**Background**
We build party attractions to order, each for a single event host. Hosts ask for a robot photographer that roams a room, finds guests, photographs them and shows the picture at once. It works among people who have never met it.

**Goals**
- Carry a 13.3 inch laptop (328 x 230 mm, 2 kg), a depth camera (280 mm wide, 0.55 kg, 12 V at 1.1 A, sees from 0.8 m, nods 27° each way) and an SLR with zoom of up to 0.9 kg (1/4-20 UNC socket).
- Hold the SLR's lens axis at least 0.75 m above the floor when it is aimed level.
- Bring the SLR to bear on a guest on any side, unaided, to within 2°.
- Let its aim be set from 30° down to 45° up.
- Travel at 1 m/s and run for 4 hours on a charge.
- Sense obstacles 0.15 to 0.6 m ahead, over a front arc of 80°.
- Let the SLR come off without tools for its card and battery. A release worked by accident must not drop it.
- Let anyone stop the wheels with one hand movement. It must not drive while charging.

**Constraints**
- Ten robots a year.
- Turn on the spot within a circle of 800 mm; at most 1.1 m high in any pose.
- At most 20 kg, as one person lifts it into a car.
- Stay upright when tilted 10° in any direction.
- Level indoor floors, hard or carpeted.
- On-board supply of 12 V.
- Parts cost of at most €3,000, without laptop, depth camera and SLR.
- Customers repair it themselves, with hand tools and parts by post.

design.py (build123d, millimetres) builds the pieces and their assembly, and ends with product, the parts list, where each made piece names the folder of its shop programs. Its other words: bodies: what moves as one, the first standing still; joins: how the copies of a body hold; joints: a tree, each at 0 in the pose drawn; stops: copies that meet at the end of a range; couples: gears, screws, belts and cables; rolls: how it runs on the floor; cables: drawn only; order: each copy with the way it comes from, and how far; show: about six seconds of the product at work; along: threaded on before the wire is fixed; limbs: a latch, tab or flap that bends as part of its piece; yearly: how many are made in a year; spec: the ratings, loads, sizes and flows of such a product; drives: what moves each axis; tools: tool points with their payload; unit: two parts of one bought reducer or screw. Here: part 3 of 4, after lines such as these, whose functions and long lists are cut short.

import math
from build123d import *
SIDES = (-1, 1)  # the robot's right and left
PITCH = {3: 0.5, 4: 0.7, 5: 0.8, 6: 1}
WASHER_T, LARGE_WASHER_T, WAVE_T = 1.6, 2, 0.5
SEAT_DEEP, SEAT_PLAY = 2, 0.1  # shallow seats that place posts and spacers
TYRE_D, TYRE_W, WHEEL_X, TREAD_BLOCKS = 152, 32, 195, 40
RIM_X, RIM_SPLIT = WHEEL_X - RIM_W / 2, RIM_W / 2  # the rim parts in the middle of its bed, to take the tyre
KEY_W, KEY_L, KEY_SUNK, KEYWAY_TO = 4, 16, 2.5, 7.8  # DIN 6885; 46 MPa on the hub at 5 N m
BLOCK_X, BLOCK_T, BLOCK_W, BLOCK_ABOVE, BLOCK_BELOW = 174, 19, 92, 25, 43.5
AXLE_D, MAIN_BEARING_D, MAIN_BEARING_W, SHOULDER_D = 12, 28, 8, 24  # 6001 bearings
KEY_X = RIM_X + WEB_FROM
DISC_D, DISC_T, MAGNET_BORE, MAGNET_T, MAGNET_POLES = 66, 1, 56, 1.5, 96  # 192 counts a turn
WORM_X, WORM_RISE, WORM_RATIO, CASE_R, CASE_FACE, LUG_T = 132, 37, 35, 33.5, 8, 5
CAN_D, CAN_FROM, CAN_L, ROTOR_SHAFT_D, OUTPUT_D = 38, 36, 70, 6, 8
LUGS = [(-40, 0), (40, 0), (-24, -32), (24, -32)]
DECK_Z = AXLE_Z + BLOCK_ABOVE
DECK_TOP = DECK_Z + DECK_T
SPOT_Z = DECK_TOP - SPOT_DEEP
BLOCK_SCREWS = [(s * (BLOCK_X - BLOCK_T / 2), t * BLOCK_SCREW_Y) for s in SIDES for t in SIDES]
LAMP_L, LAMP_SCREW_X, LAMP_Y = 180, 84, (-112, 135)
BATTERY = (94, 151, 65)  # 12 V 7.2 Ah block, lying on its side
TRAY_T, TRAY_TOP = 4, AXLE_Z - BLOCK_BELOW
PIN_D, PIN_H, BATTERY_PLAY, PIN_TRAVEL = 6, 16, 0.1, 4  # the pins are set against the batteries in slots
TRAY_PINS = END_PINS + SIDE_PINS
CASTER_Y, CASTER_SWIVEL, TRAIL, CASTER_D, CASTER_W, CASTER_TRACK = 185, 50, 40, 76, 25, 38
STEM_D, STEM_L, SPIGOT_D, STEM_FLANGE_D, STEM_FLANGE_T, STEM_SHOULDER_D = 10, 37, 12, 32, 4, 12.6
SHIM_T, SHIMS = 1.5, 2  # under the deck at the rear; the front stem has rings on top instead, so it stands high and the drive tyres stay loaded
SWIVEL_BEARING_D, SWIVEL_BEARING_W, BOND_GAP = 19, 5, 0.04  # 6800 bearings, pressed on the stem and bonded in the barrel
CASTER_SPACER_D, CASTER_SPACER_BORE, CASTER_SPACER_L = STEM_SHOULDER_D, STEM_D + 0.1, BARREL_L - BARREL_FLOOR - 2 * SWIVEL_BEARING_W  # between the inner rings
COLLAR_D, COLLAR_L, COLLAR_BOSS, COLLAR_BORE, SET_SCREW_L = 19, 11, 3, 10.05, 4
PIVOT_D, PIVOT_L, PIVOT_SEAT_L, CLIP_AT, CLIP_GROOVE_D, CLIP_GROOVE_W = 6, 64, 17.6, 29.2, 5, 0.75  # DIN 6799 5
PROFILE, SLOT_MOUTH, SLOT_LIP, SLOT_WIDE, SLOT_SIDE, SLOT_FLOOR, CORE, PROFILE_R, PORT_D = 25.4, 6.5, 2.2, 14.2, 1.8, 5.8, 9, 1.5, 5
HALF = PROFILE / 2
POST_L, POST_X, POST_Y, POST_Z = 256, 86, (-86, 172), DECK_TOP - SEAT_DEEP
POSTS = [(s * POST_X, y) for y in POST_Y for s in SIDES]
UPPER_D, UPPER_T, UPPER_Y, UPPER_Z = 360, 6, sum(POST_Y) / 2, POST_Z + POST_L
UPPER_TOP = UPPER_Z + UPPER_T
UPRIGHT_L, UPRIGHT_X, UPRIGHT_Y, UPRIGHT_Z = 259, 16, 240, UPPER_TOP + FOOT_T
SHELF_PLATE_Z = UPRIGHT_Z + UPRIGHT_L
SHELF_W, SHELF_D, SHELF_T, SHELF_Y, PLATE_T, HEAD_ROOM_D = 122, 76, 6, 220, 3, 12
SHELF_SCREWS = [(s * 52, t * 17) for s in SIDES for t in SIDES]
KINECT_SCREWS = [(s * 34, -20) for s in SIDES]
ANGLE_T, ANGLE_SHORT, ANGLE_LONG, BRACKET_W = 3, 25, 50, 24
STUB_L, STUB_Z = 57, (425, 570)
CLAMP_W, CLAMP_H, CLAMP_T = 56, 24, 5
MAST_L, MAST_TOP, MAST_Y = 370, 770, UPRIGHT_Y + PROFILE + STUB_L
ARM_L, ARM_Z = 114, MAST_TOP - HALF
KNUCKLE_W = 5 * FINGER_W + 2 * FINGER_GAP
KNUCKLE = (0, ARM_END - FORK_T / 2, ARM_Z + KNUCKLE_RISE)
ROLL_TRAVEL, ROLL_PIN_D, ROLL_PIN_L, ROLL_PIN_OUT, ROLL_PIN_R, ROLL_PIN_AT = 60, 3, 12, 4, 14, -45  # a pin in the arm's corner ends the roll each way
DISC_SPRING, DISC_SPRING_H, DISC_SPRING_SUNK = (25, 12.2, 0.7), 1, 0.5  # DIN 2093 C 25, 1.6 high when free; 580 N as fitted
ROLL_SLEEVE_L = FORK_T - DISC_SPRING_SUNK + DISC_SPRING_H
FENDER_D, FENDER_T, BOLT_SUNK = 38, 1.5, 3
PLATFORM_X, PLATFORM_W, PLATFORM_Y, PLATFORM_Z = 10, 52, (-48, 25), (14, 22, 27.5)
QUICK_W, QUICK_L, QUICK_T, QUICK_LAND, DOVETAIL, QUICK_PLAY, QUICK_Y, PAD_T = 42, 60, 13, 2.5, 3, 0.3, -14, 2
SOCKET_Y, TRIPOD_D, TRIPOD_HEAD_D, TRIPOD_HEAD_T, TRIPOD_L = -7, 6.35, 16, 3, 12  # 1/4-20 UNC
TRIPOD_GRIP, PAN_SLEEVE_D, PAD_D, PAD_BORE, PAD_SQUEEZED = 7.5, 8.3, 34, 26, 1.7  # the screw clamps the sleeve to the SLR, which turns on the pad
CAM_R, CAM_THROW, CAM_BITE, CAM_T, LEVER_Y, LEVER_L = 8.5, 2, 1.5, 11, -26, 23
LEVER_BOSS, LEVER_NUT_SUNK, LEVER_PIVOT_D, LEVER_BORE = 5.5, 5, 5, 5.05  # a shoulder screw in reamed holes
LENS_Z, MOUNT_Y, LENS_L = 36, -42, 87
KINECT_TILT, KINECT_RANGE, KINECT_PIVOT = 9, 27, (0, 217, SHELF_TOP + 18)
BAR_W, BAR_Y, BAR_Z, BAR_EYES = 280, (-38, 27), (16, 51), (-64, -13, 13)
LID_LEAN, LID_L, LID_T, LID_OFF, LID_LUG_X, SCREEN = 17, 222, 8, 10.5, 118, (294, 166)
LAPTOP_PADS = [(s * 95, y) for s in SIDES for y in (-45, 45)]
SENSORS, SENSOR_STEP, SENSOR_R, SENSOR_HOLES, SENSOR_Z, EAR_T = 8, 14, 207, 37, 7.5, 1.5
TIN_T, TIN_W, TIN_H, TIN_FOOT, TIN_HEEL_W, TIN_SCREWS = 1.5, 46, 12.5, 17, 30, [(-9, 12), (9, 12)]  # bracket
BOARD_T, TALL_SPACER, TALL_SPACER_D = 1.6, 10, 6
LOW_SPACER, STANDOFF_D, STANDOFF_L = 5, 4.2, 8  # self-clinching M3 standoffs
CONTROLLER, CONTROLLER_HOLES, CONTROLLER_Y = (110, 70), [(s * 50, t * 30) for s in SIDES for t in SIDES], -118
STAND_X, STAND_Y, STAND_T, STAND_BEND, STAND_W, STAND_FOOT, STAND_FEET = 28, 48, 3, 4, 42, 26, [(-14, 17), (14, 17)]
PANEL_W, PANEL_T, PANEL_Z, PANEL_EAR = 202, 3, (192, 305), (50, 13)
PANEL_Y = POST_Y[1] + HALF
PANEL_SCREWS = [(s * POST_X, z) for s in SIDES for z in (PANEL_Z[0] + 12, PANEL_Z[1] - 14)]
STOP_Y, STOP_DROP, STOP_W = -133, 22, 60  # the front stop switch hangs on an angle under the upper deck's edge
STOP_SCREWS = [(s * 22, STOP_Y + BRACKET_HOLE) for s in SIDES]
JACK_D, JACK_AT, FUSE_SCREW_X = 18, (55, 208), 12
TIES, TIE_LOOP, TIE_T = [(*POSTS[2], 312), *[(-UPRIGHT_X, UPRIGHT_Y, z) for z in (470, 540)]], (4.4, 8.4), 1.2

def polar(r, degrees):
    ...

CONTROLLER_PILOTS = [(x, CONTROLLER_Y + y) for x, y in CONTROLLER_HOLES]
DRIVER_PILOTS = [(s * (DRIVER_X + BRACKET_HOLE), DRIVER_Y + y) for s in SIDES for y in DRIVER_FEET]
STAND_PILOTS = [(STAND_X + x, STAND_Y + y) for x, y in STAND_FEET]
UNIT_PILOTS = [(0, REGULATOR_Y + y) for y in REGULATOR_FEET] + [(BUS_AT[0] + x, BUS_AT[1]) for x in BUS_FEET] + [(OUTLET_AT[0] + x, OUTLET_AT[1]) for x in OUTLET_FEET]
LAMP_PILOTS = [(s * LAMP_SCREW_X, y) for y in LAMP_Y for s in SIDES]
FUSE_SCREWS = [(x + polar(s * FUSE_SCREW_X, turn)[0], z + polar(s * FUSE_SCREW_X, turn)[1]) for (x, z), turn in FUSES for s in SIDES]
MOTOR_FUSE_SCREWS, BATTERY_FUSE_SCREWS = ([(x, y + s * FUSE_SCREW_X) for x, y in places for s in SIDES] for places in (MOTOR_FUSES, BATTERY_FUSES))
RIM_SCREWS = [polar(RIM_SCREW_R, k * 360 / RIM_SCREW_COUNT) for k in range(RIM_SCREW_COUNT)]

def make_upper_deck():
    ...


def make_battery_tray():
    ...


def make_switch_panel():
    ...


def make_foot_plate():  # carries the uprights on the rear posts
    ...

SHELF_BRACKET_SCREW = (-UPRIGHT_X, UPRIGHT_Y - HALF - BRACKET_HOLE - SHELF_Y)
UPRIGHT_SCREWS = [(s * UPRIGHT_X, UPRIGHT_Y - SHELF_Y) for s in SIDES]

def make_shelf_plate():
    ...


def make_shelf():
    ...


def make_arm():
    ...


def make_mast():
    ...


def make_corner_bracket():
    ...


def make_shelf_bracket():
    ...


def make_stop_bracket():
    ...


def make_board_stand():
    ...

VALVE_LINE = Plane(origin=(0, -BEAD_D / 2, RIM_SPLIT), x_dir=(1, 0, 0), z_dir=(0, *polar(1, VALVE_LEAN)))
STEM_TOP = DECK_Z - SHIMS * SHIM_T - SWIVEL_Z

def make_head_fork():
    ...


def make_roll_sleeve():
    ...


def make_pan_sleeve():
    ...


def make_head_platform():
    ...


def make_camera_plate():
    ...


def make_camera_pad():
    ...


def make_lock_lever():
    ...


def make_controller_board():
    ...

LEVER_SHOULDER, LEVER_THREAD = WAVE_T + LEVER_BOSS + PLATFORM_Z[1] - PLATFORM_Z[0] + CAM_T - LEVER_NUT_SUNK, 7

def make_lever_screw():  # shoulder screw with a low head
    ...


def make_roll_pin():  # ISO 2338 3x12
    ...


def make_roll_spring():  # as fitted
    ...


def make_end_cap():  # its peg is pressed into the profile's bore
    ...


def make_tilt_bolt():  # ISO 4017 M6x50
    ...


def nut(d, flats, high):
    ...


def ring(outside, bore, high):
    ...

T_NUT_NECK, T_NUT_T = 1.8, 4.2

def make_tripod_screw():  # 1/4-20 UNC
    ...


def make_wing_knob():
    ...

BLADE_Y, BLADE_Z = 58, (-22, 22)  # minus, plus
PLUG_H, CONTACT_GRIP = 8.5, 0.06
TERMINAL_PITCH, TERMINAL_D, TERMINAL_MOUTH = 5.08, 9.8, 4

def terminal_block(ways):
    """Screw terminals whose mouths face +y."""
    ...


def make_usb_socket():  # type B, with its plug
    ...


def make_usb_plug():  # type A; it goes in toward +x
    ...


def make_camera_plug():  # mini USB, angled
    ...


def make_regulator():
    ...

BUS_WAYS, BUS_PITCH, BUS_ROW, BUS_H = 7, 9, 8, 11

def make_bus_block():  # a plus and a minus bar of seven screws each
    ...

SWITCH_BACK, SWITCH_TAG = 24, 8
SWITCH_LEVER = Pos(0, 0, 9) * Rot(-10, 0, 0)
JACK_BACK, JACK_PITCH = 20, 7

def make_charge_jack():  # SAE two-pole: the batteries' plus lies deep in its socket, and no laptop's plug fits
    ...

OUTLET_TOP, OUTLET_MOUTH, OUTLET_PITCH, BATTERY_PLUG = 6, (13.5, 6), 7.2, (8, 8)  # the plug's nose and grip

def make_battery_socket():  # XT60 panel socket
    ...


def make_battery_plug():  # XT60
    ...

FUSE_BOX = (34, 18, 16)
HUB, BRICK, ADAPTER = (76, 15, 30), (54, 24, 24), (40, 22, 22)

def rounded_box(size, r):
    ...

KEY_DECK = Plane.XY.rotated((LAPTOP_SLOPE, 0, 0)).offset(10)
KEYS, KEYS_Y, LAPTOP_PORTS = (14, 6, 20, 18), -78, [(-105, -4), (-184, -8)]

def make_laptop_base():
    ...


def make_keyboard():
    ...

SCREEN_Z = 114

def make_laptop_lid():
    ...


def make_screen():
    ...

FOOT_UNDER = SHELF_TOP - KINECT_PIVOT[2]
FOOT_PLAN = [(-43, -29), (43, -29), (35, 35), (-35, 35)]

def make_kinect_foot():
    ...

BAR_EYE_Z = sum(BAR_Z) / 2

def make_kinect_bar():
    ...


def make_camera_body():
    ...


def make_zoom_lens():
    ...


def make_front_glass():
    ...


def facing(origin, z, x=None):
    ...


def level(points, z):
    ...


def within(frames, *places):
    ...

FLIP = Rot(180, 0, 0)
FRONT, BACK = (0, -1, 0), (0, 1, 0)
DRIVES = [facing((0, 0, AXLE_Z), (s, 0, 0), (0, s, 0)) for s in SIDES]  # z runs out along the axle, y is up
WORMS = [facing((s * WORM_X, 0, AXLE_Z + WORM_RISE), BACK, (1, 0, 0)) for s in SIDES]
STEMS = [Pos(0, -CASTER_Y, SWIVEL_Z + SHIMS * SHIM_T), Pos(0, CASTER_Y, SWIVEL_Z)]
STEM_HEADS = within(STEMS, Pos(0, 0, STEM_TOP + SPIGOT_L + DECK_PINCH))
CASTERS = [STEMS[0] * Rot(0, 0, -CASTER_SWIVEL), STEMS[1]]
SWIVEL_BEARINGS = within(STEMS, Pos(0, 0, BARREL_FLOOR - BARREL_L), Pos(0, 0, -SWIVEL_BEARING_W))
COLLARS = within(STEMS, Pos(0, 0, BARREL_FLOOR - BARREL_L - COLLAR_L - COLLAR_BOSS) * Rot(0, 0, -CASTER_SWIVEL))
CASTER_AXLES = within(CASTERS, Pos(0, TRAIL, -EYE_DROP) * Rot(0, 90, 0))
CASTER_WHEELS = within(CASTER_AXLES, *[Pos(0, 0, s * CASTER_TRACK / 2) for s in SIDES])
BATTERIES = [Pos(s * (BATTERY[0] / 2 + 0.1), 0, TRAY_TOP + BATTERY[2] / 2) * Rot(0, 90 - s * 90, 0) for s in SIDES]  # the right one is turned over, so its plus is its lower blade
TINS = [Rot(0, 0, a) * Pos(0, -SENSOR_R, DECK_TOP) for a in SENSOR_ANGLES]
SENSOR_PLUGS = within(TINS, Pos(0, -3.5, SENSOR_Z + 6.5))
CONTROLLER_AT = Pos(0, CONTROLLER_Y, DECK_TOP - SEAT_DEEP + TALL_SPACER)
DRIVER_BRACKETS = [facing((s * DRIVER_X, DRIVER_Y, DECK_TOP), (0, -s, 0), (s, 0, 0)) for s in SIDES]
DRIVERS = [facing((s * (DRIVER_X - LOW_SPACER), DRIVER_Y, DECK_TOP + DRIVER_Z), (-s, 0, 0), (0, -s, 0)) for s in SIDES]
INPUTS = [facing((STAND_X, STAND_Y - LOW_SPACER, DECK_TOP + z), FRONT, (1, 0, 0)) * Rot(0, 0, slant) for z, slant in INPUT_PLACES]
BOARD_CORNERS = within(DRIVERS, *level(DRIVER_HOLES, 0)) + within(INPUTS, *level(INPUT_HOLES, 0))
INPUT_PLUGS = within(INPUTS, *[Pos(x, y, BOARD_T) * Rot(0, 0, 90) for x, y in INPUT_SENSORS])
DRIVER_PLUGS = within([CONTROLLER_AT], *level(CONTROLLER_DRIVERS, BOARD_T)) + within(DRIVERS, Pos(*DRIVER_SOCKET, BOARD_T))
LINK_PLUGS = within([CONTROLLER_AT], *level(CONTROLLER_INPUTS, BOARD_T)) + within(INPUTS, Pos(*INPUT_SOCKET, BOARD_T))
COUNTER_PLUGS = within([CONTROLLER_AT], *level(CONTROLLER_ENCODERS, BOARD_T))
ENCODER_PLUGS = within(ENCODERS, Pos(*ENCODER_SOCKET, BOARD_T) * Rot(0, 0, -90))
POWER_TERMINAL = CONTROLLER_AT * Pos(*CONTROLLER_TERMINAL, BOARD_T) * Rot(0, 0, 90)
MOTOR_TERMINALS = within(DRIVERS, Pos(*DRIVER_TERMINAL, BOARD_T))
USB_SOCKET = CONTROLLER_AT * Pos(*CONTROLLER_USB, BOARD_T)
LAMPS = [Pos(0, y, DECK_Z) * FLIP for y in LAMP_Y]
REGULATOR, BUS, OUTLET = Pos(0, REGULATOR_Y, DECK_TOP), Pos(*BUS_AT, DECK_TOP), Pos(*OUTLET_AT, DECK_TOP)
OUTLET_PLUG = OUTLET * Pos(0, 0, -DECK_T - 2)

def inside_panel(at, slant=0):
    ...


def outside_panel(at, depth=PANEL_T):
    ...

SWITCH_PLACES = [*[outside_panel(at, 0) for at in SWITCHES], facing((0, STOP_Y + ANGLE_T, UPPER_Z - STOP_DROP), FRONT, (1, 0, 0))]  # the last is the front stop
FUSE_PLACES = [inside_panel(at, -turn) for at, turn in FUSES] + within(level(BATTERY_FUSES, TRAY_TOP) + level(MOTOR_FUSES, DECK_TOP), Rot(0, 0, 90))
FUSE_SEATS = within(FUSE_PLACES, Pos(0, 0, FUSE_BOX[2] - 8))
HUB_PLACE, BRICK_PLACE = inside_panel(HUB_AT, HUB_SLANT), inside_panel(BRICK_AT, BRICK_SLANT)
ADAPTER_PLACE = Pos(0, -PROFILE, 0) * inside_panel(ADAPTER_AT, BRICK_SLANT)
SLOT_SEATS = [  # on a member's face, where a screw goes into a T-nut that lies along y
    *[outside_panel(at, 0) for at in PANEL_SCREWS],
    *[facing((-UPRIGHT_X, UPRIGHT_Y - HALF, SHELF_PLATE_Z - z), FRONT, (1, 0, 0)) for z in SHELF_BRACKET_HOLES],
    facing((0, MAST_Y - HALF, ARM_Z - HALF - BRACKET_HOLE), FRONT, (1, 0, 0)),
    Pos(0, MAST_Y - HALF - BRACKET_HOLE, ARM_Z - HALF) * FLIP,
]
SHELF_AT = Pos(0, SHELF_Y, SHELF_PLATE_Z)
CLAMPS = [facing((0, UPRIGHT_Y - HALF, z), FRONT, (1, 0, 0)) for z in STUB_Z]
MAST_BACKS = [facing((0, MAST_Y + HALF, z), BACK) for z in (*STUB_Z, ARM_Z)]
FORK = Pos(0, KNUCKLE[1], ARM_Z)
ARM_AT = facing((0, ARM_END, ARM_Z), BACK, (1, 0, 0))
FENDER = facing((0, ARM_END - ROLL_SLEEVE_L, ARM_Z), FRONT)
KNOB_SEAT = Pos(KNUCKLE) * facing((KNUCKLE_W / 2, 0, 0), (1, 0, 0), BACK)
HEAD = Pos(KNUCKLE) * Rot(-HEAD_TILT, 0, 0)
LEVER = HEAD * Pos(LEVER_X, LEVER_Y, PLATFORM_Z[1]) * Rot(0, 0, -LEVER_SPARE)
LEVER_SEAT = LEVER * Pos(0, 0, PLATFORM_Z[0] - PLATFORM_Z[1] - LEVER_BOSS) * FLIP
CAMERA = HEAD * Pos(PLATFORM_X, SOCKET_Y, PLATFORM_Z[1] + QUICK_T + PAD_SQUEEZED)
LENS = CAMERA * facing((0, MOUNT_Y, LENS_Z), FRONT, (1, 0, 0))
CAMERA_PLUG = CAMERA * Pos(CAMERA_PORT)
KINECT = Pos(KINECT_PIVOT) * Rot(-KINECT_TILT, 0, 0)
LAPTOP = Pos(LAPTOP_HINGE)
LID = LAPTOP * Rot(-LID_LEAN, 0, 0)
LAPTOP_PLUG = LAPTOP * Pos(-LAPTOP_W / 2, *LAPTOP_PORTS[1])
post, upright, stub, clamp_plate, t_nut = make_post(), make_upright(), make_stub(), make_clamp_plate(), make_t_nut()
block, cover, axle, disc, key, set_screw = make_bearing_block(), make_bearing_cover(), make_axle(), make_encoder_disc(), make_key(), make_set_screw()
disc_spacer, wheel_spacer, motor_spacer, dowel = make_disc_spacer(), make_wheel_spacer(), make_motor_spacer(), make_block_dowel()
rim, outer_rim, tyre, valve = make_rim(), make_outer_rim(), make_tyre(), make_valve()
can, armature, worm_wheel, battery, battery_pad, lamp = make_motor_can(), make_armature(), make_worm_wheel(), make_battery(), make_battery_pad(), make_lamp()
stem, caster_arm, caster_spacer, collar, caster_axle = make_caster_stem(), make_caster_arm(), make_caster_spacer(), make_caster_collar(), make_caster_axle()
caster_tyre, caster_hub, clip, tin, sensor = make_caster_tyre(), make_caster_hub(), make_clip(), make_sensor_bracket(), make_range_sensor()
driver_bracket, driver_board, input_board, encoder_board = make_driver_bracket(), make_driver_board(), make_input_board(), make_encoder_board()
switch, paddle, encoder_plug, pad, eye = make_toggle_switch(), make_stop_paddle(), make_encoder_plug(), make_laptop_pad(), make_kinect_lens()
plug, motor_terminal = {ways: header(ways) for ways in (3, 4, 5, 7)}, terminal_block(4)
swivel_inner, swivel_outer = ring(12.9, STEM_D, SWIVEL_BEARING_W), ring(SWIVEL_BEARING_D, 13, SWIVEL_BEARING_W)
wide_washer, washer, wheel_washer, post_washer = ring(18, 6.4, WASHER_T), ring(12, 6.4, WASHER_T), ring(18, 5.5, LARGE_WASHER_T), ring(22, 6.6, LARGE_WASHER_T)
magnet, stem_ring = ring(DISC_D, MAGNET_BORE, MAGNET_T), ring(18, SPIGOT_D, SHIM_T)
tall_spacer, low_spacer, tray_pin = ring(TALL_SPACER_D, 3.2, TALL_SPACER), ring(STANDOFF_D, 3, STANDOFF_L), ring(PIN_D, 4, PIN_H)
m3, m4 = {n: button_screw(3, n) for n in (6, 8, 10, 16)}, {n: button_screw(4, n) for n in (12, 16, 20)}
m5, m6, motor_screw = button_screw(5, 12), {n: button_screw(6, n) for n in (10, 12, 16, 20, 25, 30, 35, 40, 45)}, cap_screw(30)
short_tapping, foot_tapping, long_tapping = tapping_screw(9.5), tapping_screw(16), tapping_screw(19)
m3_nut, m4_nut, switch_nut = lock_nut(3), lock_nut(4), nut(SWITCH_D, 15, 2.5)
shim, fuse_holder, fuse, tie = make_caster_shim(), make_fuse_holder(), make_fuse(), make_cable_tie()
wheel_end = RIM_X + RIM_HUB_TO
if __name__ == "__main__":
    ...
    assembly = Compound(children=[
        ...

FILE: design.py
        *[at * FLIP * motor_screw for at in within(DRIVES, *level(LUGS, WORM_X + CASE_FACE - LUG_T))],  # Motor screw
        *[at * wheel_spacer for at in within(DRIVES, Pos(0, 0, BLOCK_X))],  # Wheel spacer
        *[at * key for at in within(DRIVES, Pos(0, AXLE_D / 2 - KEY_SUNK, KEY_X + KEY_L / 2))],  # Key
        *[at * rim for at in within(DRIVES, Pos(0, 0, RIM_X))],  # Rim
        *[at * outer_rim for at in within(DRIVES, Pos(0, 0, RIM_X))],  # Outer rim
        *[at * FLIP * m4[20] for at in within(DRIVES, *level(RIM_SCREWS, RIM_X))],  # Rim screw
        *[at * tyre for at in within(DRIVES, Pos(0, 0, WHEEL_X))],  # Tyre
        *[at * valve for at in within(DRIVES, Pos(0, 0, RIM_X) * VALVE_LINE.location)],  # Valve
        *[at * wheel_washer for at in within(DRIVES, Pos(0, 0, wheel_end))],  # Wheel washer
        *[at * m5 for at in within(DRIVES, Pos(0, 0, wheel_end + LARGE_WASHER_T))],  # Wheel screw
        *[at * stem for at in STEMS],  # Caster stem
        *[STEMS[1] * Pos(0, 0, STEM_TOP + k * SHIM_T) * shim for k in range(SHIMS)],  # Caster shim
        *[Pos(0, -CASTER_Y, SPOT_Z + k * SHIM_T) * stem_ring for k in range(SHIMS)],  # Stem ring
        *[at * wide_washer for at in STEM_HEADS],  # Stem washer
        *[at * m6[10] for at in within(STEM_HEADS, Pos(0, 0, WASHER_T))],  # Stem screw
        *[at * caster_arm for at in CASTERS],  # Caster arm
        *[at * swivel_outer for at in SWIVEL_BEARINGS],  # Swivel bearing outer
        *[at * swivel_inner for at in SWIVEL_BEARINGS],  # Swivel bearing inner
        *[at * caster_spacer for at in within(STEMS, Pos(0, 0, -SWIVEL_BEARING_W - CASTER_SPACER_L))],  # Caster spacer
        *[at * collar for at in COLLARS],  # Caster collar
        *[at * set_screw for at in within(COLLARS, facing((0, -STEM_D / 2 - SET_SCREW_L, COLLAR_L / 2), FRONT))],  # Collar set screw
        *[at * caster_axle for at in CASTER_AXLES],  # Caster axle
        *[at * caster_tyre for at in CASTER_WHEELS],  # Caster tyre
        *[at * caster_hub for at in CASTER_WHEELS],  # Caster hub
        *[at * clip for at in within(CASTER_AXLES, FLIP * Pos(0, 0, CLIP_AT), Pos(0, 0, CLIP_AT))],  # Caster clip
        Pos(0, 0, TRAY_TOP - TRAY_T) * make_battery_tray(),  # Battery tray-1
        *[at * tray_pin for at in level(TRAY_PINS, TRAY_TOP)],  # Tray pin
        *[at * FLIP * m4[12] for at in level(TRAY_PINS, TRAY_TOP - TRAY_T)],  # Pin screw
        *[at * battery for at in BATTERIES],  # Battery
        *[Pos(at.position.X, 0, TRAY_TOP + BATTERY[2]) * battery_pad for at in BATTERIES],  # Battery pad
        *[at * FLIP * washer for at in level(BLOCK_SCREWS, TRAY_TOP - TRAY_T)],  # Tray washer
        *[at * FLIP * m6[16] for at in level(BLOCK_SCREWS, TRAY_TOP - TRAY_T - WASHER_T)],  # Tray screw
        *[at * lamp for at in LAMPS],  # Lamp
        *[at * FLIP * short_tapping for at in level(LAMP_PILOTS, DECK_Z - 2)],  # Lamp screw
        *[at * tin for at in TINS],  # Sensor bracket
        *[at * short_tapping for at in within(TINS, *level(TIN_SCREWS, TIN_T))],  # Bracket screw
        *[at * sensor for at in within(TINS, Pos(0, 0, SENSOR_Z))],  # Range sensor
        *[at * plug[3] for at in SENSOR_PLUGS],  # Sensor plug
        *[at * m3[8] for at in within(TINS, *[facing((s * SENSOR_HOLES / 2, -EAR_T, SENSOR_Z), FRONT) for s in SIDES])],  # Sensor screw
        *[at * m3_nut for at in within(TINS, *[facing((s * SENSOR_HOLES / 2, TIN_T, SENSOR_Z), BACK, (1, 0, 0)) for s in SIDES])],  # Sensor nut
        *[at * tall_spacer for at in level(CONTROLLER_PILOTS, DECK_TOP - SEAT_DEEP)],  # Tall spacer
        CONTROLLER_AT * make_controller_board(),  # Controller board-1
        POWER_TERMINAL * terminal_block(6),  # Power terminal-1
        USB_SOCKET * make_usb_socket(),  # USB socket-1
        *[at * plug[4] for at in COUNTER_PLUGS],  # Counter plug
        *[at * long_tapping for at in within([CONTROLLER_AT], *level(CONTROLLER_HOLES, BOARD_T))],  # Controller screw
        *[at * driver_bracket for at in DRIVER_BRACKETS],  # Driver bracket
        *[at * driver_board for at in DRIVERS],  # Driver board
        *[at * motor_terminal for at in MOTOR_TERMINALS],  # Motor terminal
        *[at * plug[5] for at in DRIVER_PLUGS],  # Driver plug
        Pos(STAND_X, STAND_Y, DECK_TOP) * make_board_stand(),  # Board stand-1
        *[at * input_board for at in INPUTS],  # Input board
        *[at * plug[3] for at in INPUT_PLUGS],  # Input plug
        *[at * plug[7] for at in LINK_PLUGS],  # Link plug
        *[at * low_spacer for at in within(BOARD_CORNERS, Pos(0, 0, -STANDOFF_L))],  # Low spacer
        *[at * m3[8] for at in within(BOARD_CORNERS, Pos(0, 0, BOARD_T))],  # Board screw
        REGULATOR * make_regulator(),  # Regulator-1
        BUS * make_bus_block(),  # Bus block-1
        OUTLET * make_battery_socket(),  # Battery socket-1
        OUTLET_PLUG * make_battery_plug(),  # Battery plug-1
        *[at * short_tapping for at in level(DRIVER_PILOTS, DECK_TOP + ANGLE_T) + level(STAND_PILOTS, DECK_TOP + STAND_T) + level(UNIT_PILOTS, DECK_TOP + 2)],  # Deck screw
        *[at * post for at in level(POSTS, POST_Z)],  # Post
        *[at * post_washer for at in level(POSTS, DECK_Z - LARGE_WASHER_T) + level(POSTS[:2], UPPER_TOP)],  # Post washer
        *[at * FLIP * m6[25] for at in level(POSTS, DECK_Z - LARGE_WASHER_T)],  # Post screw
        *[at * t_nut for at in within(SLOT_SEATS, Pos(0, 0, -SLOT_LIP))],  # T-nut
        *[at * m6[10] for at in within(SLOT_SEATS[4:], Pos(0, 0, ANGLE_T))],  # Slot screw
        *[outside_panel(at) * washer for at in PANEL_SCREWS],  # Panel washer
        *[outside_panel(at, PANEL_T + WASHER_T) * m6[12] for at in PANEL_SCREWS],  # Panel screw
        facing((0, PANEL_Y + PANEL_T, PANEL_Z[0]), FRONT, (1, 0, 0)) * make_switch_panel(),  # Switch panel-1
        *[at * switch for at in SWITCH_PLACES],  # Toggle switch
        *[at * paddle for at in within(SWITCH_PLACES[1::2], SWITCH_LEVER)],  # Stop paddle
        *[at * switch_nut for at in within(SWITCH_PLACES, Pos(0, 0, PANEL_T))],  # Switch nut
        outside_panel(JACK_AT) * make_charge_jack(),  # Charge jack-1
        inside_panel(JACK_AT) * nut(JACK_D, 22, 4),  # Jack nut-1
        *[at * fuse_holder for at in FUSE_PLACES],  # Fuse holder
        FUSE_SEATS[0] * fuse,  # Main fuse-1
        *[at * fuse for at in FUSE_SEATS[1:3]],  # Branch fuse
        *[at * fuse for at in FUSE_SEATS[3:5]],  # Battery fuse
        *[at * fuse for at in FUSE_SEATS[5:]],  # Motor fuse
        *[at * m3[10] for at in [outside_panel(at) for at in FUSE_SCREWS] + within(level(BATTERY_FUSE_SCREWS, TRAY_TOP - TRAY_T), FLIP)],  # Fuse screw
        *[at * FLIP * m3[16] for at in level(MOTOR_FUSE_SCREWS, DECK_Z)],  # Motor fuse screw
        HUB_PLACE * rounded_box(HUB, 6),  # USB hub-1
        BRICK_PLACE * rounded_box(BRICK, 3),  # Kinect splitter-1
        ADAPTER_PLACE * rounded_box(ADAPTER, 2),  # Supply filter-1
        *[Pos(at) * tie for at in TIES],  # Cable tie
        Pos(0, UPPER_Y, UPPER_Z) * make_upper_deck(),  # Upper deck-1
        facing((0, STOP_Y, UPPER_Z), (-1, 0, 0), BACK) * make_stop_bracket(),  # Stop bracket-1
        *[at * m4[16] for at in level(STOP_SCREWS, UPPER_TOP)],  # Stop screw
        *[at * FLIP * m4_nut for at in level(STOP_SCREWS, UPPER_Z - ANGLE_T)],  # Stop nut
        *[at * m6[20] for at in level(POSTS[:2], UPPER_TOP + LARGE_WASHER_T)],  # Front top screw
        Pos(0, POST_Y[1], UPPER_TOP) * make_foot_plate(),  # Foot plate-1
        *[at * m6[30] for at in level(POSTS[2:], UPRIGHT_Z)],  # Rear top screw
        *[Pos(s * UPRIGHT_X, UPRIGHT_Y, UPRIGHT_Z) * upright for s in SIDES],  # Upright
        *[Pos(s * UPRIGHT_X, UPRIGHT_Y, UPPER_TOP) * FLIP * m6[20] for s in SIDES],  # Foot screw
        SHELF_AT * make_shelf_plate(),  # Shelf plate-1
        *[at * m6[16] for at in within([SHELF_AT], *level(UPRIGHT_SCREWS, PLATE_T))],  # Upright screw
        facing((-UPRIGHT_X, UPRIGHT_Y - HALF, SHELF_PLATE_Z), (1, 0, 0), FRONT) * make_shelf_bracket(),  # Shelf bracket-1
        SHELF_AT * Pos(*SHELF_BRACKET_SCREW, PLATE_T) * m4[12],  # Brace screw-1
        SHELF_AT * Pos(*SHELF_BRACKET_SCREW, -ANGLE_T) * FLIP * m4_nut,  # Brace nut-1
        SHELF_AT * Pos(0, 0, PLATE_T) * make_shelf(),  # Shelf-1

        *[at * m4[16] for at in within([SHELF_AT], *level(SHELF_SCREWS, PLATE_T + SHELF_T))],  # Shelf screw
        *[at * FLIP * m4_nut for at in within([SHELF_AT], *level(SHELF_SCREWS, 0))],  # Shelf nut
        *[facing((0, UPRIGHT_Y + HALF, z), BACK, (1, 0, 0)) * stub for z in STUB_Z],  # Stub
        *[at * clamp_plate for at in CLAMPS],  # Clamp plate
        *[at * m6[45] for at in within(CLAMPS, Pos(0, 0, CLAMP_T))],  # Clamp screw
        Pos(0, MAST_Y, MAST_TOP - MAST_L) * make_mast(),  # Mast-1
        Pos(0, MAST_Y, MAST_TOP - MAST_L) * make_end_cap(),  # End cap-1
        *[at * washer for at in MAST_BACKS],  # Mast washer
        *[at * m6[40] for at in within(MAST_BACKS, Pos(0, 0, WASHER_T))],  # Mast screw
        ARM_AT * make_arm(),  # Arm-1
        ARM_AT * Pos(*polar(ROLL_PIN_R, -ROLL_PIN_AT), -ROLL_PIN_OUT) * make_roll_pin(),  # Roll pin-1
        facing((0, MAST_Y - HALF, ARM_Z - HALF), (1, 0, 0), FRONT) * make_corner_bracket(),  # Corner bracket-1
        Pos(KINECT_PIVOT) * make_kinect_foot(),  # Kinect foot-1
        KINECT * make_kinect_bar(),  # Kinect bar-1
        *[KINECT * facing((x, BAR_Y[0] + 3, BAR_EYE_Z), FRONT) * eye for x in BAR_EYES],  # Kinect lens
        *[at * FLIP * foot_tapping for at in within([SHELF_AT], *level(KINECT_SCREWS, 0))],  # Kinect screw
        FORK * make_head_fork(),  # Head fork-1
        FENDER * Pos(0, 0, -ROLL_SLEEVE_L) * make_roll_sleeve(),  # Roll sleeve-1
        FENDER * Pos(0, 0, -DISC_SPRING_H) * make_roll_spring(),  # Roll spring-1
        FENDER * ring(FENDER_D, 6.6, FENDER_T),  # Fender washer-1
        FENDER * Pos(0, 0, FENDER_T) * ring(12, 6.4, WAVE_T),  # Roll lock washer-1
        FENDER * Pos(0, 0, FENDER_T + WAVE_T) * m6[35],  # Roll screw-1
        Pos(KNUCKLE) * facing((BOLT_SUNK - KNUCKLE_W / 2, 0, 0), (-1, 0, 0), BACK) * make_tilt_bolt(),  # Tilt bolt-1
        KNOB_SEAT * ring(12, 6.4, WAVE_T),  # Knob washer-1
        KNOB_SEAT * Pos(0, 0, WAVE_T) * Rot(0, 0, 45) * make_wing_knob(),  # Wing knob-1
        HEAD * make_head_platform(),  # Head platform-1
        LEVER * make_lock_lever(),  # Lock lever-1
        LEVER * Pos(0, 0, CAM_T - LEVER_NUT_SUNK) * m4_nut,  # Lever nut-1
        LEVER_SEAT * ring(9, 5.3, WAVE_T),  # Lever washer-1
        LEVER_SEAT * Pos(0, 0, WAVE_T) * make_lever_screw(),  # Lever screw-1
        HEAD * Pos(PLATFORM_X, QUICK_Y, PLATFORM_Z[1]) * make_camera_plate(),  # Camera plate-1
        CAMERA * Pos(0, 0, -PAD_SQUEEZED) * make_camera_pad(),  # Camera pad-1
        CAMERA * Pos(0, 0, -TRIPOD_GRIP) * make_pan_sleeve(),  # Pan sleeve-1
        CAMERA * Pos(0, 0, -TRIPOD_GRIP) * ring(TRIPOD_HEAD_D, 8.4, WAVE_T),  # Pan washer-1
        CAMERA * Pos(0, 0, -TRIPOD_GRIP) * FLIP * make_tripod_screw(),  # Tripod screw-1
        CAMERA * make_camera_body(),  # Camera body-1
        LENS * make_zoom_lens(),  # Zoom lens-1
        LENS * Pos(0, 0, LENS_L - 9) * make_front_glass(),  # Front glass-1
        CAMERA_PLUG * make_camera_plug(),  # Camera plug-1
        *[at * pad for at in level(LAPTOP_PADS, UPPER_TOP)],  # Laptop pad
        LAPTOP * make_laptop_base(),  # Laptop base-1
        LAPTOP * KEY_DECK.location * Pos(0, KEYS_Y, -3) * make_keyboard(),  # Keyboard-1
        LID * make_laptop_lid(),  # Laptop lid-1
        LID * Pos(0, LID_OFF + 2, SCREEN_Z) * make_screen(),  # Screen-1
        LAPTOP_PLUG * make_usb_plug(),  # USB plug-1
    ])


# ---------------------------------------------------------------- wiring

def point(place, x=0, y=0, z=0):
    return [round(v, 3) for v in (place * Pos(x, y, z)).position]


def way(place, x=0, y=0, z=1):
    return [round(v, 5) for v in (place * Pos(x, y, z)).position - place.position]


def pin(place, at, out=(0, 0, 1), body="frame"):
    """Where a lead leaves a part, and which way."""
    return (body, Vector(point(place, *at)), Vector(way(place, *out)))


def lead(d, colour, start, via, end, shift=(0, 0, 0), carried=0):
    """A cable from one pin to another; so many of its last points are carried by the body that it ends on."""
    places = [start[1], *[Vector(p) + Vector(shift) for p in via], end[1]]
    ways = [start[2], *[((b - a).normalized() + (c - b).normalized()).normalized() for a, b, c in zip(places, places[1:], places[2:])], -end[2]]
    riders = [start[0]] * (len(places) - carried - 1) + [end[0]] * (carried + 1)
    return {"d": d, "finish": f"{colour} plastic", "through": [[body, [round(v, 2) for v in p], [round(v, 3) for v in w]] for body, p, w in zip(riders, places, ways)]}


def plug_pin(place, x=0):
    return pin(place, (x, 0, PLUG_H))


def screw_pin(place, ways, k):
    return pin(place, ((k - (ways - 1) / 2) * TERMINAL_PITCH, TERMINAL_D / 2 - 1, TERMINAL_MOUTH), (0, 1, 0))


def bus_pin(sign, k):
    return pin(BUS, ((k - (BUS_WAYS - 1) / 2) * BUS_PITCH, sign * BUS_ROW, BUS_H))


def blade(k, sign):
    return pin(BATTERIES[k], (BATTERY[0] / 2 + 3.6, BLADE_Y, sign * BLADE_Z[1]), (0, -1, 0))


def battery_plug_pin(k, sign):
    return pin(OUTLET_PLUG, (-sign * OUTLET_PITCH / 2, SIDES[k] * HEAVY / 2, -BATTERY_PLUG[1]), (0, 0, -1))


def outlet_pin(sign):
    return pin(OUTLET, (-sign * OUTLET_PITCH / 2, 0, OUTLET_TOP))


def switch_pin(k, tag):
    return pin(SWITCH_PLACES[k], (0, tag * SWITCH_TAG, -SWITCH_BACK), (0, 0, -1))


def end_pin(place, size, sign, y=0, z=None):
    return pin(place, (sign * size[0] / 2, y, z or size[2] / 2), (sign, 0, 0))


def fuse_pin(k, sign, y=0):
    return end_pin(FUSE_PLACES[k], FUSE_BOX, sign, y, 12)


def motor_pin(k, sign):
    return pin(WORMS[k], (3 * sign, -21, CAN_FROM - 2.5), (0, -1, 0))


def regulator_pin(k):
    return pin(REGULATOR, (9 * k - 13.5, -28, 11), (0, -1, 0))


def lamp_pin(k, sign):
    return pin(LAMPS[k], (-LAMP_L / 2, 2 * sign, 1.2), (-1, 0, 0))


def jack_pin(sign):
    return pin(outside_panel(JACK_AT), (sign * JACK_PITCH / 2, 0, -JACK_BACK), (0, 0, -1))


PLUS, MINUS = 1, -1
MAIN, MOTORS, LIGHTS, FRONT_STOP = 0, 1, 2, 3  # switches
ON, COMMON, OFF = -1, 0, 1  # their tags
ELECTRONICS, CHARGER, PACKS, WHEELS = 1, 2, (3, 4), (5, 6)  # fuses, after the main one
HEAVY, MEDIUM, LIGHT, THIN, FINE, SIGNAL, USB = 3, 2.4, 2, 1.3, 0.9, 2.6, 3.6  # 2.5, 1.5, 0.75, 0.2 and 0.08 mm2 single cores; round multicore; USB
WAYS = {  # the points that each lead passes
    "battery plus 1": [(-99, 46, 41), (-97, 31, 42), (-101, 24, 42), (-109, 21, 43), (-116, 24, 44)],
    "battery plus 2": [(97, 39, 78), (99, 22, 63), (109, 18, 51)],
    "fuse to plug 1": [(-110, 84, 50), (-80, 98, 64), (-50, 106, 75)],
    "fuse to plug 2": [(108, 84, 52), (60, 94, 66), (-10, 100, 66), (-39, 110, 74)],
    "battery minus 1": [(-98, 41, 79), (-103, 45, 62), (-102, 70, 63), (-90, 86, 65), (-55, 91, 68), (-38, 104, 77)],
    "battery minus 2": [(99, 39, 51), (104, 43, 68), (102, 70, 67), (86, 83, 68), (1, 97, 73), (-31, 109, 78)],
    "socket to fuse": [(-42, 110, 149), (-60, 126, 205), (-70, 140, 247), (-69, 161, 262)],
    "socket to bus": [(-34, 99, 146), (-33, 60, 156), (-38, -21, 146)],
    "fuse to main": [(0, 168, 273), (23, 139, 263), (44, 138, 243)],
    "main to charger fuse": [(48, 140, 260), (28, 150, 272)],
    "jack plus": [(27, 165, 197), (38, 150, 198), (49, 153, 206)],
    "jack minus": [(56, 145, 204), (4, 91, 192), (-20, -11, 157)],
    "main to front stop": [(68, 140, 229), (82, 104, 246), (80, 50, 304), (56, -20, 334), (10, -82, 335)],
    "stop to front stop": [(10, 142, 230), (41, 142, 230), (62, 124, 240), (70, 92, 262), (68, 48, 314), (46, -20, 343), (6, -80, 343)],
    "front stop minus": [(5, 136, 252), (8, 96, 268), (2, 44, 316), (0, -20, 347), (0, -80, 351)],
    "stop to bus": [(-2, 137, 242), (-12, 69, 196), (13, -8, 154)],
    "motor fuse 1": [(-7, 142, 230), (-20, 145, 195), (-38, 185, 152), (-44, 189, 131)],
    "motor fuse 2": [(5, 140, 226), (18, 138, 187), (39, 189, 153), (45, 191, 131)],
    "main to fuse": [(44, 136, 216), (0, 146, 194), (-22, 168, 200)],
    "fuse to bus": [(-25, 159, 257), (-20, 110, 225), (-8, 10, 165), (-3, -18, 140)],
    "driver plus 1": [(-46, 127, 135), (-51, 117, 172), (-57, 104, 174)],
    "driver plus 2": [(44, 127, 137), (44, 126, 182), (55, 102, 172)],
    "driver minus 1": [(-55, 92, 178), (-42, 55, 180), (-31, -14, 154)],
    "driver minus 2": [(58, 87, 181), (62, 45, 179), (20, -20, 156)],
    "motor 1 blue": [(-66, 84, 178), (-105, 58, 170), (-128, 36, 152)],
    "motor 1 yellow": [(-66, 102, 180), (-105, 78, 178), (-135, 42, 155)],
    "motor 2 blue": [(66, 102, 180), (105, 78, 178), (135, 42, 155)],
    "motor 2 yellow": [(66, 84, 178), (105, 58, 170), (128, 36, 152)],
    "bus to light switch": [(-31, -15, 140), (-45, 40, 195), (-50, 130, 244)],
    "lamp plus 1": [(-60, 144, 223), (-85, 70, 190), (-112, -26, 131), (-114, -48, 104), (-111, -78, 98), (-109, -111, 98)],
    "lamp plus 2": [(-58, 142, 215), (-95, 135, 165), (-117, 117, 118), (-117, 118, 98), (-104, 133, 97)],
    "lamp minus 1": [(-106, -109, 95), (-116, -80, 93), (-118, -48, 108), (-95, -38, 136), (-34, -40, 143)],
    "lamp minus 2": [(-104, 136, 96), (-120, 117, 97), (-119, 116, 122), (-100, 70, 150), (-60, 0, 150), (-25, -32, 142)],
    "regulator plus": [(-12, -14, 138), (-14, 30, 140), (-14, 80, 123)],
    "regulator minus": [(-8, -29, 141), (-6, 20, 145), (-4, 80, 124)],
    "filter red": [(6, 82, 130), (22, 85, 200), (42, 125, 285)],
    "filter black": [(15, 84, 130), (28, 85, 195), (46, 125, 280)],
    "filter to splitter": [(104, 137, 340), (87, 115, 338), (40, 135, 292)],
    "controller plus": [(-44, -25, 140), (-62, -70, 140), (-67, -105, 130)],
    "controller minus": [(-10, -44, 140), (-55, -75, 146), (-69, -108, 132)],
    "driver signal 1": [(-42, -96, 146), (-80, -112, 140), (-112, -85, 140), (-100, 0, 150), (-47, 59, 135), (-40, 88, 123)],
    "driver signal 2": [(44, -86, 147), (95, -55, 150), (112, -20, 142), (62, 35, 135), (51, 62, 128), (40, 86, 122)],
    "encoder 1": [(-152, 64, 52), (-152, 69, 68), (-152, 66, 100), (-152, 60, 120), (-138, 48, 136), (-112, 20, 136), (-100, -30, 140), (-70, -60, 150), (-38, -94, 146)],
    "encoder 2": [(152, 64, 52), (152, 69, 68), (152, 66, 100), (152, 60, 120), (138, 48, 136), (115, 20, 138), (100, -40, 142), (55, -76, 154), (38, -95, 145)],
    "input link 1": [(-15, -82, 146), (9, -15, 149), (26, 18, 151)],
    "input link 2": [(2, -80, 150), (16, -15, 182), (27, 18, 193)],
    "input link 3": [(18, -82, 152), (28, -10, 219), (34, 18, 243)],
    "sensor 1": [(-150, -130, 144), (-120, -128, 130), (-62, -115, 152), (-5, -30, 172), (19, 16, 178)],
    "sensor 2": [(-114, -164, 144), (-88, -150, 130), (-45, -135, 150), (-15, -80, 162), (15, -10, 176), (27, 18, 178)],
    "sensor 3": [(-70, -186, 144), (-45, -168, 138), (-22, -135, 152), (20, -60, 160), (36, 16, 177)],
    "sensor 4": [(-24, -197, 144), (-8, -170, 140), (5, -120, 158), (0, -50, 172), (8, 0, 212), (20, 20, 219)],
    "sensor 5": [(24, -197, 144), (22, -168, 142), (38, -125, 156), (30, -55, 176), (24, -2, 212), (28, 20, 219)],
    "sensor 6": [(70, -186, 144), (52, -160, 146), (40, -100, 160), (48, -35, 186), (42, 4, 215), (36, 21, 219)],
    "sensor 7": [(114, -164, 144), (90, -145, 140), (55, -105, 165), (25, -40, 190), (8, -5, 240), (13, 18, 266)],
    "sensor 8": [(150, -130, 144), (120, -125, 140), (65, -108, 172), (48, -45, 198), (40, 0, 245), (25, 16, 269)],
    "laptop to hub": [(-212, -93, 377), (-202, -70, 362), (-134, 20, 342), (-78, 115, 326), (-61, 138, 322)],
    "hub to splitter": [(-36, 135, 314), (-5, 115, 302), (22, 138, 283)],
    "hub to controller": [(-25, 125, 292), (-81, 134, 252), (-123, 135, 224), (-105, 70, 194), (-45, 21, 168), (40, -46, 145), (112, -62, 135), (115, -108, 130), (95, -125, 128)],
    "splitter to kinect": [(30, 128, 292), (-26, 128, 266), (-105, 140, 230), (-128, 154, 246), (-108, 173, 289), (-101, 174, 306), (-101, 174, 322), (-101, 184, 342), (-94, 210, 348), (-58, 247, 371), (-47, 253, 423), (-31, 242, 460), (-31, 242, 478), (-31, 242, 534), (-31, 242, 552), (-39, 253, 597), (-23, 268, 616), (-21, 272, 643)],
    "hub to camera": [(-40, 132, 296), (-85, 142, 272), (-102, 163, 284), (-101, 170, 306), (-101, 170, 322), (-104, 180, 344), (-90, 216, 356), (-62, 243, 374), (-40, 238, 420), (-31, 238, 460), (-31, 238, 478), (-31, 238, 534), (-31, 238, 552),
                      (-37, 234, 575), (-52, 233, 583), (-65, 235, 574), (-64, 237, 559), (-50, 239, 554), (-38, 240, 569),  # a loose turn above the last tie pays out as the head is aimed
                      (-34, 250, 600), (-34, 268, 640), (-27, 272, 690), (-22, 252, 732), (-19, 222, 766), (0, 216, 786), (50, 222, 798), (70, 199, 824)],
}
# Rails
#   Battery, 12 V: each plus blade -> its own 15 A fuse on the tray -> keyed plug, where the two join in parallel -> 25 A main fuse -> main switch; minus -> plug -> minus bar.
#     The frame carries no pole. With the plug pulled, the tray comes down with its leads on.
#   Charger, 12 V, 2 A: SAE socket -> 5 A fuse -> the main switch's off side. So the robot can't drive while it charges, and the socket is dead while it runs.
#   Motors, 12 V, 2 x 6 A rated, 2 x 12.5 A as they start: main switch -> front stop switch -> rear stop switch -> a 7.5 A fuse for each driver board -> motor.
#     2.5 mm2 up to the fuses; behind them 1.5 mm2, the largest stranded core that the drivers' terminals take.
#     A stalled motor draws 167 % of its fuse, which opens in seconds; the start is over in 0.2 s.
#   Stop: either switch takes the drivers off the batteries and puts their supply to minus, so the motors brake through the bridges' diodes.
#   Plus bar, 12 V, 2.2 A: main switch -> 5 A fuse -> plus bar; its branches are 0.75 mm2.
#   Kinect, 12 V regulated, 1.1 A: plus bar -> regulator -> filter -> splitter -> Kinect cable, which also feeds its tilt motor.
#   Lamps, 12 V, 0.35 A: plus bar -> light switch -> both LED bars.
#   Logic: plus bar -> controller, 5 V 1 A for sensors and 3.3 V 0.3 A for processor, converters and encoders.
#   Laptop and SLR run on their own batteries.
# Signals
#   Each driver: 5-way lead from the controller. Each encoder: 4-way lead. Each input board: 7-way lead.
#     All run pin for pin. The encoders' cores: 1 blue A, 2 black minus, 3 white B, 4 red 3.3 V.
#   Eight range sensors: crossed three-core leads, from the sensor's pin to the input board's: 1 to 3 white output, 2 to 2 black minus, 3 to 1 red 5 V.
#   USB: laptop -> hub -> controller, SLR, and the splitter of the Kinect.
#   The fourth channel of the input boards reads the battery's voltage. There are no holding brakes, and the worms can be driven back.
#   A watchdog resets a processor that hangs, and the drivers' inputs then fall to off.
cables = [
    *[lead(HEAVY, "red", blade(k, PLUS), WAYS[f"battery plus {k + 1}"], fuse_pin(PACKS[k], -1)) for k in (0, 1)],
    *[lead(HEAVY, "red", fuse_pin(PACKS[k], 1), WAYS[f"fuse to plug {k + 1}"], battery_plug_pin(k, PLUS)) for k in (0, 1)],
    *[lead(HEAVY, "black", blade(k, MINUS), WAYS[f"battery minus {k + 1}"], battery_plug_pin(k, MINUS)) for k in (0, 1)],
    lead(HEAVY, "red", outlet_pin(PLUS), WAYS["socket to fuse"], fuse_pin(MAIN, -1)),
    lead(HEAVY, "black", outlet_pin(MINUS), WAYS["socket to bus"], bus_pin(MINUS, 0)),
    lead(HEAVY, "red", fuse_pin(MAIN, 1), WAYS["fuse to main"], switch_pin(MAIN, COMMON)),
    lead(HEAVY, "red", switch_pin(MAIN, OFF), WAYS["main to charger fuse"], fuse_pin(CHARGER, 1)),
    lead(LIGHT, "red", fuse_pin(CHARGER, -1), WAYS["jack plus"], jack_pin(PLUS)),
    lead(LIGHT, "black", jack_pin(MINUS), WAYS["jack minus"], bus_pin(MINUS, 3)),
    lead(HEAVY, "red", switch_pin(MAIN, ON), WAYS["main to fuse"], fuse_pin(ELECTRONICS, -1)),
    lead(LIGHT, "red", fuse_pin(ELECTRONICS, 1), WAYS["fuse to bus"], bus_pin(PLUS, 4)),
    lead(HEAVY, "red", switch_pin(MAIN, ON), WAYS["main to front stop"], switch_pin(FRONT_STOP, ON)),
    lead(HEAVY, "red", switch_pin(MOTORS, ON), WAYS["stop to front stop"], switch_pin(FRONT_STOP, COMMON)),
    lead(HEAVY, "black", switch_pin(MOTORS, OFF), WAYS["front stop minus"], switch_pin(FRONT_STOP, OFF)),
    lead(HEAVY, "black", switch_pin(MOTORS, OFF), WAYS["stop to bus"], bus_pin(MINUS, 6)),
    *[lead(HEAVY, "red", switch_pin(MOTORS, COMMON), WAYS[f"motor fuse {k + 1}"], fuse_pin(WHEELS[k], 1)) for k in (0, 1)],
    *[lead(MEDIUM, "red", fuse_pin(WHEELS[k], -1), WAYS[f"driver plus {k + 1}"], screw_pin(MOTOR_TERMINALS[k], 4, 1)) for k in (0, 1)],
    *[lead(MEDIUM, "black", screw_pin(MOTOR_TERMINALS[k], 4, 2), WAYS[f"driver minus {k + 1}"], bus_pin(MINUS, 1 + 4 * k)) for k in (0, 1)],
    *[lead(MEDIUM, colour, screw_pin(MOTOR_TERMINALS[k], 4, n), WAYS[f"motor {k + 1} {colour}"], motor_pin(k, s)) for k in (0, 1) for colour, n, s in (("blue", 0, 1), ("yellow", 3, -1))],
    lead(LIGHT, "red", bus_pin(PLUS, 1), WAYS["bus to light switch"], switch_pin(LIGHTS, COMMON)),
    *[lead(LIGHT, "white", switch_pin(LIGHTS, ON), WAYS[f"lamp plus {k + 1}"], lamp_pin(k, 1)) for k in (0, 1)],
    *[lead(LIGHT, "white", lamp_pin(k, -1), WAYS[f"lamp minus {k + 1}"], bus_pin(MINUS, 2)) for k in (0, 1)],
    lead(LIGHT, "red", bus_pin(PLUS, 3), WAYS["regulator plus"], regulator_pin(0)),
    lead(LIGHT, "black", bus_pin(MINUS, 3), WAYS["regulator minus"], regulator_pin(1)),
    *[lead(LIGHT, colour, regulator_pin(n), WAYS[f"filter {colour}"], end_pin(ADAPTER_PLACE, ADAPTER, -1, y, 17)) for colour, n, y in (("red", 2, 3), ("black", 3, -3))],
    lead(SIGNAL, "black", end_pin(ADAPTER_PLACE, ADAPTER, 1), WAYS["filter to splitter"], pin(BRICK_PLACE, (-10, 0, BRICK[2]))),
    lead(LIGHT, "red", bus_pin(PLUS, 0), WAYS["controller plus"], screw_pin(POWER_TERMINAL, 6, 5)),
    lead(LIGHT, "black", bus_pin(MINUS, 4), WAYS["controller minus"], screw_pin(POWER_TERMINAL, 6, 4)),
    *[lead(SIGNAL, "ivory", plug_pin(DRIVER_PLUGS[k]), WAYS[f"driver signal {k + 1}"], plug_pin(DRIVER_PLUGS[k + 2])) for k in (0, 1)],
    *[lead(FINE, colour, pin(ENCODER_PLUGS[k], (n, 3, 1.5), (0, 1, 0)), WAYS[f"encoder {k + 1}"], plug_pin(COUNTER_PLUGS[k], -2 * n), (0, n, 0.5 * n))
      for k in (0, 1) for colour, n in (("red", -1.5), ("white", -0.5), ("black", 0.5), ("blue", 1.5))],
    *[lead(SIGNAL, "black", plug_pin(LINK_PLUGS[k]), WAYS[f"input link {k + 1}"], plug_pin(LINK_PLUGS[k + 3])) for k in (0, 1, 2)],
    *[lead(THIN, colour, plug_pin(SENSOR_PLUGS[k], -2 * n), WAYS[f"sensor {k + 1}"], plug_pin(INPUT_PLUGS[k], 2 * n), (-1.3 * n, 0, 0.8 * n))
      for k in range(SENSORS) for colour, n in (("red", -1), ("black", 0), ("white", 1))],
    lead(USB, "black", pin(LAPTOP_PLUG, (-30, 0, 0), (-1, 0, 0)), WAYS["laptop to hub"], pin(HUB_PLACE, (-28, 0, HUB[2]))),
    lead(USB, "black", pin(HUB_PLACE, (-6, 0, HUB[2])), WAYS["hub to splitter"], pin(BRICK_PLACE, (-20, 0, BRICK[2]))),
    lead(USB, "black", pin(HUB_PLACE, (20, 0, HUB[2])), WAYS["hub to controller"], pin(USB_SOCKET, (28, 0, 6), (1, 0, 0))),
    lead(USB, "black", pin(BRICK_PLACE, (4, 0, BRICK[2])), WAYS["splitter to kinect"], pin(Pos(KINECT_PIVOT), (-20, FOOT_PLAN[2][1] - 0.5, FOOT_UNDER + 7), (0, 1, 0))),
    lead(HEAVY, "black", pin(HUB_PLACE, (7, 0, HUB[2])), WAYS["hub to camera"], pin(CAMERA_PLUG, (9, 0, -5), (0, 0, -1), "camera"), carried=1),
]

# ---------------------------------------------------------------- product

def copies(piece, *numbers):
    return [f"{piece}-{n}" for n in numbers]


def run(piece, last, first=1):
    return copies(piece, *range(first, last + 1))


def share(piece, each, k):
    """The copies of the k-th unit, where each unit has so many."""
    return run(piece, each * k, each * (k - 1) + 1)


def made(name, material, finish, **more):
    return {name: {"folder": name.lower().replace(" ", "_"), "material": material, "finish": finish, **more}}


def bought(name, finish, material, grams, **more):
    return {"bought": name, "finish": finish, "material": material, "grams": grams, **more}


def thread(d, start, end, male=False, pitch=None):
    return {"male": male, "d": d, "pitch": pitch or PITCH[d], "from": list(start), "to": list(end)}


def put(names, way=None, travel=40, **more):
    step = {"put": [names] if isinstance(names, str) else list(names), **more}
    return {**step, "from": [round(v, 4) for v in way], "travel": travel} if way else step


BAR, SHEET, EXTRUDED, STAINLESS = "aluminium 6061-T6", "aluminium 5052-H32", "aluminium 6063-T6", "stainless steel 303"
GEARMOTOR = "worm gearbox motor 12 V, 35:1, with drive pin; 150 rpm free, 2 N m at 6 A, stalls at 5 N m and 12.5 A"
TYRE, STEM_STEEL = "pneumatic tyre 6 x 1.25 with tube and valve", "stainless steel 420"
CASTER_WHEEL, RANGER = "balloon wheel 76 x 25 with plain hub", "infrared range sensor GP2Y0A21 5 V 30 mA, with its plug"
NOTEBOOK, DEPTH_CAMERA = "13.3 inch laptop with its own battery and friction hinge", "Kinect depth camera 12 V 1.1 A with tilt motor"
SLR = "digital SLR with 18-55 zoom lens and its own battery"
BLACK, WHITE = "black plastic", "white plastic"
STANDARD = {
    "ISO7380 M3x6": ["Cover screw", "Encoder screw"], "ISO7380 M3x8": ["Sensor screw", "Board screw"], "ISO7380 M3x10": ["Fuse screw"], "ISO7380 M3x16": ["Motor fuse screw"],
    "ISO7380 M4x12": ["Pin screw", "Brace screw"], "ISO7380 M4x16": ["Shelf screw", "Stop screw"], "ISO7380 M4x20": ["Rim screw"],
    "ISO7380 M5x12": ["Wheel screw"], "ISO4762 M5x30": ["Motor screw"], "ISO4026 M4x4": ["Collar set screw"],
    "ISO7380 M6x10": ["Slot screw", "Stem screw"], "ISO7380 M6x12": ["Panel screw"], "ISO7380 M6x16": ["Upright screw", "Tray screw"], "ISO7380 M6x20": ["Front top screw", "Foot screw"],
    "ISO7380 M6x25": ["Block screw", "Post screw"], "ISO7380 M6x30": ["Rear top screw"], "ISO7380 M6x35": ["Roll screw"], "ISO7380 M6x40": ["Mast screw"], "ISO7380 M6x45": ["Clamp screw"],
    "ISO4017 M6x50": ["Tilt bolt"], "TAPPING 2.9x9.5": ["Lamp screw", "Bracket screw", "Deck screw"], "TAPPING 2.9x16": ["Kinect screw"], "TAPPING 2.9x19": ["Controller screw"],
    "ISO7089 M6": ["Tray washer", "Mast washer", "Panel washer"], "DIN137 M6": ["Roll lock washer", "Knob washer"], "STANDOFF M3x8": ["Low spacer"], "ISO2338 3x12": ["Roll pin"],
    "DIN6799 5": ["Caster clip"], "ISO10511 M3": ["Sensor nut"], "ISO10511 M4": ["Shelf nut", "Brace nut", "Lever nut", "Stop nut"],
    "BEARING 6001": ["Axle bearing outer", "Axle bearing inner"], "BEARING 6800": ["Swivel bearing outer", "Swivel bearing inner"],
}


pieces = {
    **made("Base deck", "HDPE", WHITE), **made("Upper deck", "acrylic", "clear"), **made("Battery tray", SHEET, "black paint"), **made("Switch panel", "ABS", BLACK),
    **made("Battery pad", "foam", "black foam"), **made("Shelf", "ABS", "#8d9090 plastic"), **made("Foot plate", SHEET, "aluminium"), **made("Shelf plate", SHEET, "aluminium"), **made("Clamp plate", SHEET, "aluminium"),
    **made("Post", EXTRUDED, "aluminium"), **made("Upright", EXTRUDED, "aluminium"), **made("Stub", EXTRUDED, "aluminium"), **made("Mast", EXTRUDED, "aluminium"), **made("Arm", EXTRUDED, "aluminium"),
    **made("Corner bracket", EXTRUDED, "aluminium"), **made("Shelf bracket", EXTRUDED, "aluminium"), **made("Driver bracket", EXTRUDED, "aluminium"), **made("Stop bracket", EXTRUDED, "aluminium"),
    **made("Sensor bracket", SHEET, "aluminium"), **made("Board stand", SHEET, "black paint"),
    **made("Bearing block", BAR, "aluminium"), **made("Bearing cover", SHEET, "aluminium"), **made("Axle", STAINLESS, "stainless steel"), **made("Encoder disc", "stainless steel 304", "stainless steel"),
    **made("Disc spacer", BAR, "aluminium"), **made("Wheel spacer", BAR, "aluminium"), **made("Motor spacer", BAR, "aluminium"), **made("Rim", BAR, "aluminium"), **made("Outer rim", BAR, "aluminium"),
    **made("Block dowel", BAR, "aluminium"), **made("Roll sleeve", STAINLESS, "stainless steel"), **made("Pan sleeve", STAINLESS, "stainless steel"),
    **made("Caster stem", STEM_STEEL, "stainless steel"), **made("Caster arm", BAR, "aluminium"), **made("Caster spacer", BAR, "aluminium"), **made("Caster collar", BAR, "aluminium"),
    **made("Caster axle", STAINLESS, "stainless steel"), **made("Caster shim", "stainless steel 304", "stainless steel"),
    **made("Head fork", "PA12", BLACK), **made("Head platform", "PA12", BLACK), **made("Camera plate", "PA12", BLACK), **made("Lock lever", "PA12", BLACK), **made("Camera pad", "rubber", "black rubber"),
    **made("Controller board", "FR4", "#1f2a20 plastic"), **made("Driver board", "FR4", "green plastic"), **made("Input board", "FR4", "#17407a plastic"), **made("Encoder board", "FR4", "green plastic"),
    **{name: {"bought": standard, **({"finish": "stainless steel"} if standard.startswith("ISO7380") else {})} for standard, names in STANDARD.items() for name in names},
    **{name: bought("ISO 7093 wide washer M6", "zinc steel", "steel", 2.8) for name in ("Block washer", "Stem washer")},
    "Post washer": bought("ISO 7094 large washer M6", "zinc steel", "steel", 5.4), "Wheel washer": bought("ISO 7094 large washer M5", "zinc steel", "steel", 3.6),
    "Fender washer": bought("fender washer 6.6 x 38", "zinc steel", "steel", 13), "Stem ring": bought("DIN 988 shim ring 12 x 18 x 1.5", "steel", "steel", 1.7),
    "Lever washer": bought("light wave spring washer 5.3 x 9, 30 N at 0.5", "steel", "spring steel", 0.1),
    "Pan washer": bought("wave spring washer 8.4 x 16, 1.5 high when free, 200 N at 0.5", "steel", "spring steel", 0.5),
    "Roll spring": bought("disc spring DIN 2093 C 25, 1.6 high when free, 580 N at 1.0", "steel", "spring steel", 2.1),
    "Lever screw": bought("low-head shoulder screw 5 x 20, M4", "stainless steel", "stainless steel", 4.7, threads=[thread(4, (0, 0, -LEVER_SHOULDER), (0, 0, -LEVER_SHOULDER - LEVER_THREAD), True)]),
    "Key": bought("parallel key DIN 6885 A 4x4x16", "steel", "steel", 1.9),
    "Encoder magnet": bought(f"self-adhesive encoder magnet ring 66 x 56 x 1.5, {MAGNET_POLES} poles on its face", "#2b2724 plastic", "ferrite", 5),
    "End cap": bought("push-in end cap for 25.4 T-slot profile", BLACK, "PA6", 3),
    "T-nut": bought("slide-in T-slot nut M6 with spring ball", "zinc steel", "steel", 6, threads=[thread(6, (0, 0, T_NUT_NECK), (0, 0, -T_NUT_T))]),
    "Tray pin": bought("round standoff M4 x 16, tapped through", "aluminium", "aluminium", 0.7, threads=[thread(4, (0, 0, 0), (0, 0, PIN_H))]),
    "Tall spacer": bought("nylon spacer 3.2 x 6 x 10", WHITE, "PA6", 0.2),
    "Wing knob": bought("wing knob M6, female", BLACK, "PA6", 8, threads=[thread(6, (0, 0, 0), (0, 0, 16))]),
    "Tripod screw": bought("camera screw 1/4-20 UNC x 12", "stainless steel", "stainless steel", 7, threads=[thread(TRIPOD_D, (0, 0, 0), (0, 0, -TRIPOD_L), True, 1.27)]),
    "Right gear case": bought(GEARMOTOR, "#8a8a86 paint", "aluminium", 170), "Left gear case": bought(GEARMOTOR, "#8a8a86 paint", "aluminium", 170),
    "Motor can": bought(GEARMOTOR, "#4a4744 paint", "steel", 190), "Armature": bought(GEARMOTOR, "copper", "steel", 180), "Worm wheel": bought(GEARMOTOR, "steel", "steel", 60),
    "Tyre": bought(TYRE, "black rubber", "rubber", 190),
    "Valve": bought(TYRE, BLACK, "brass", 5),
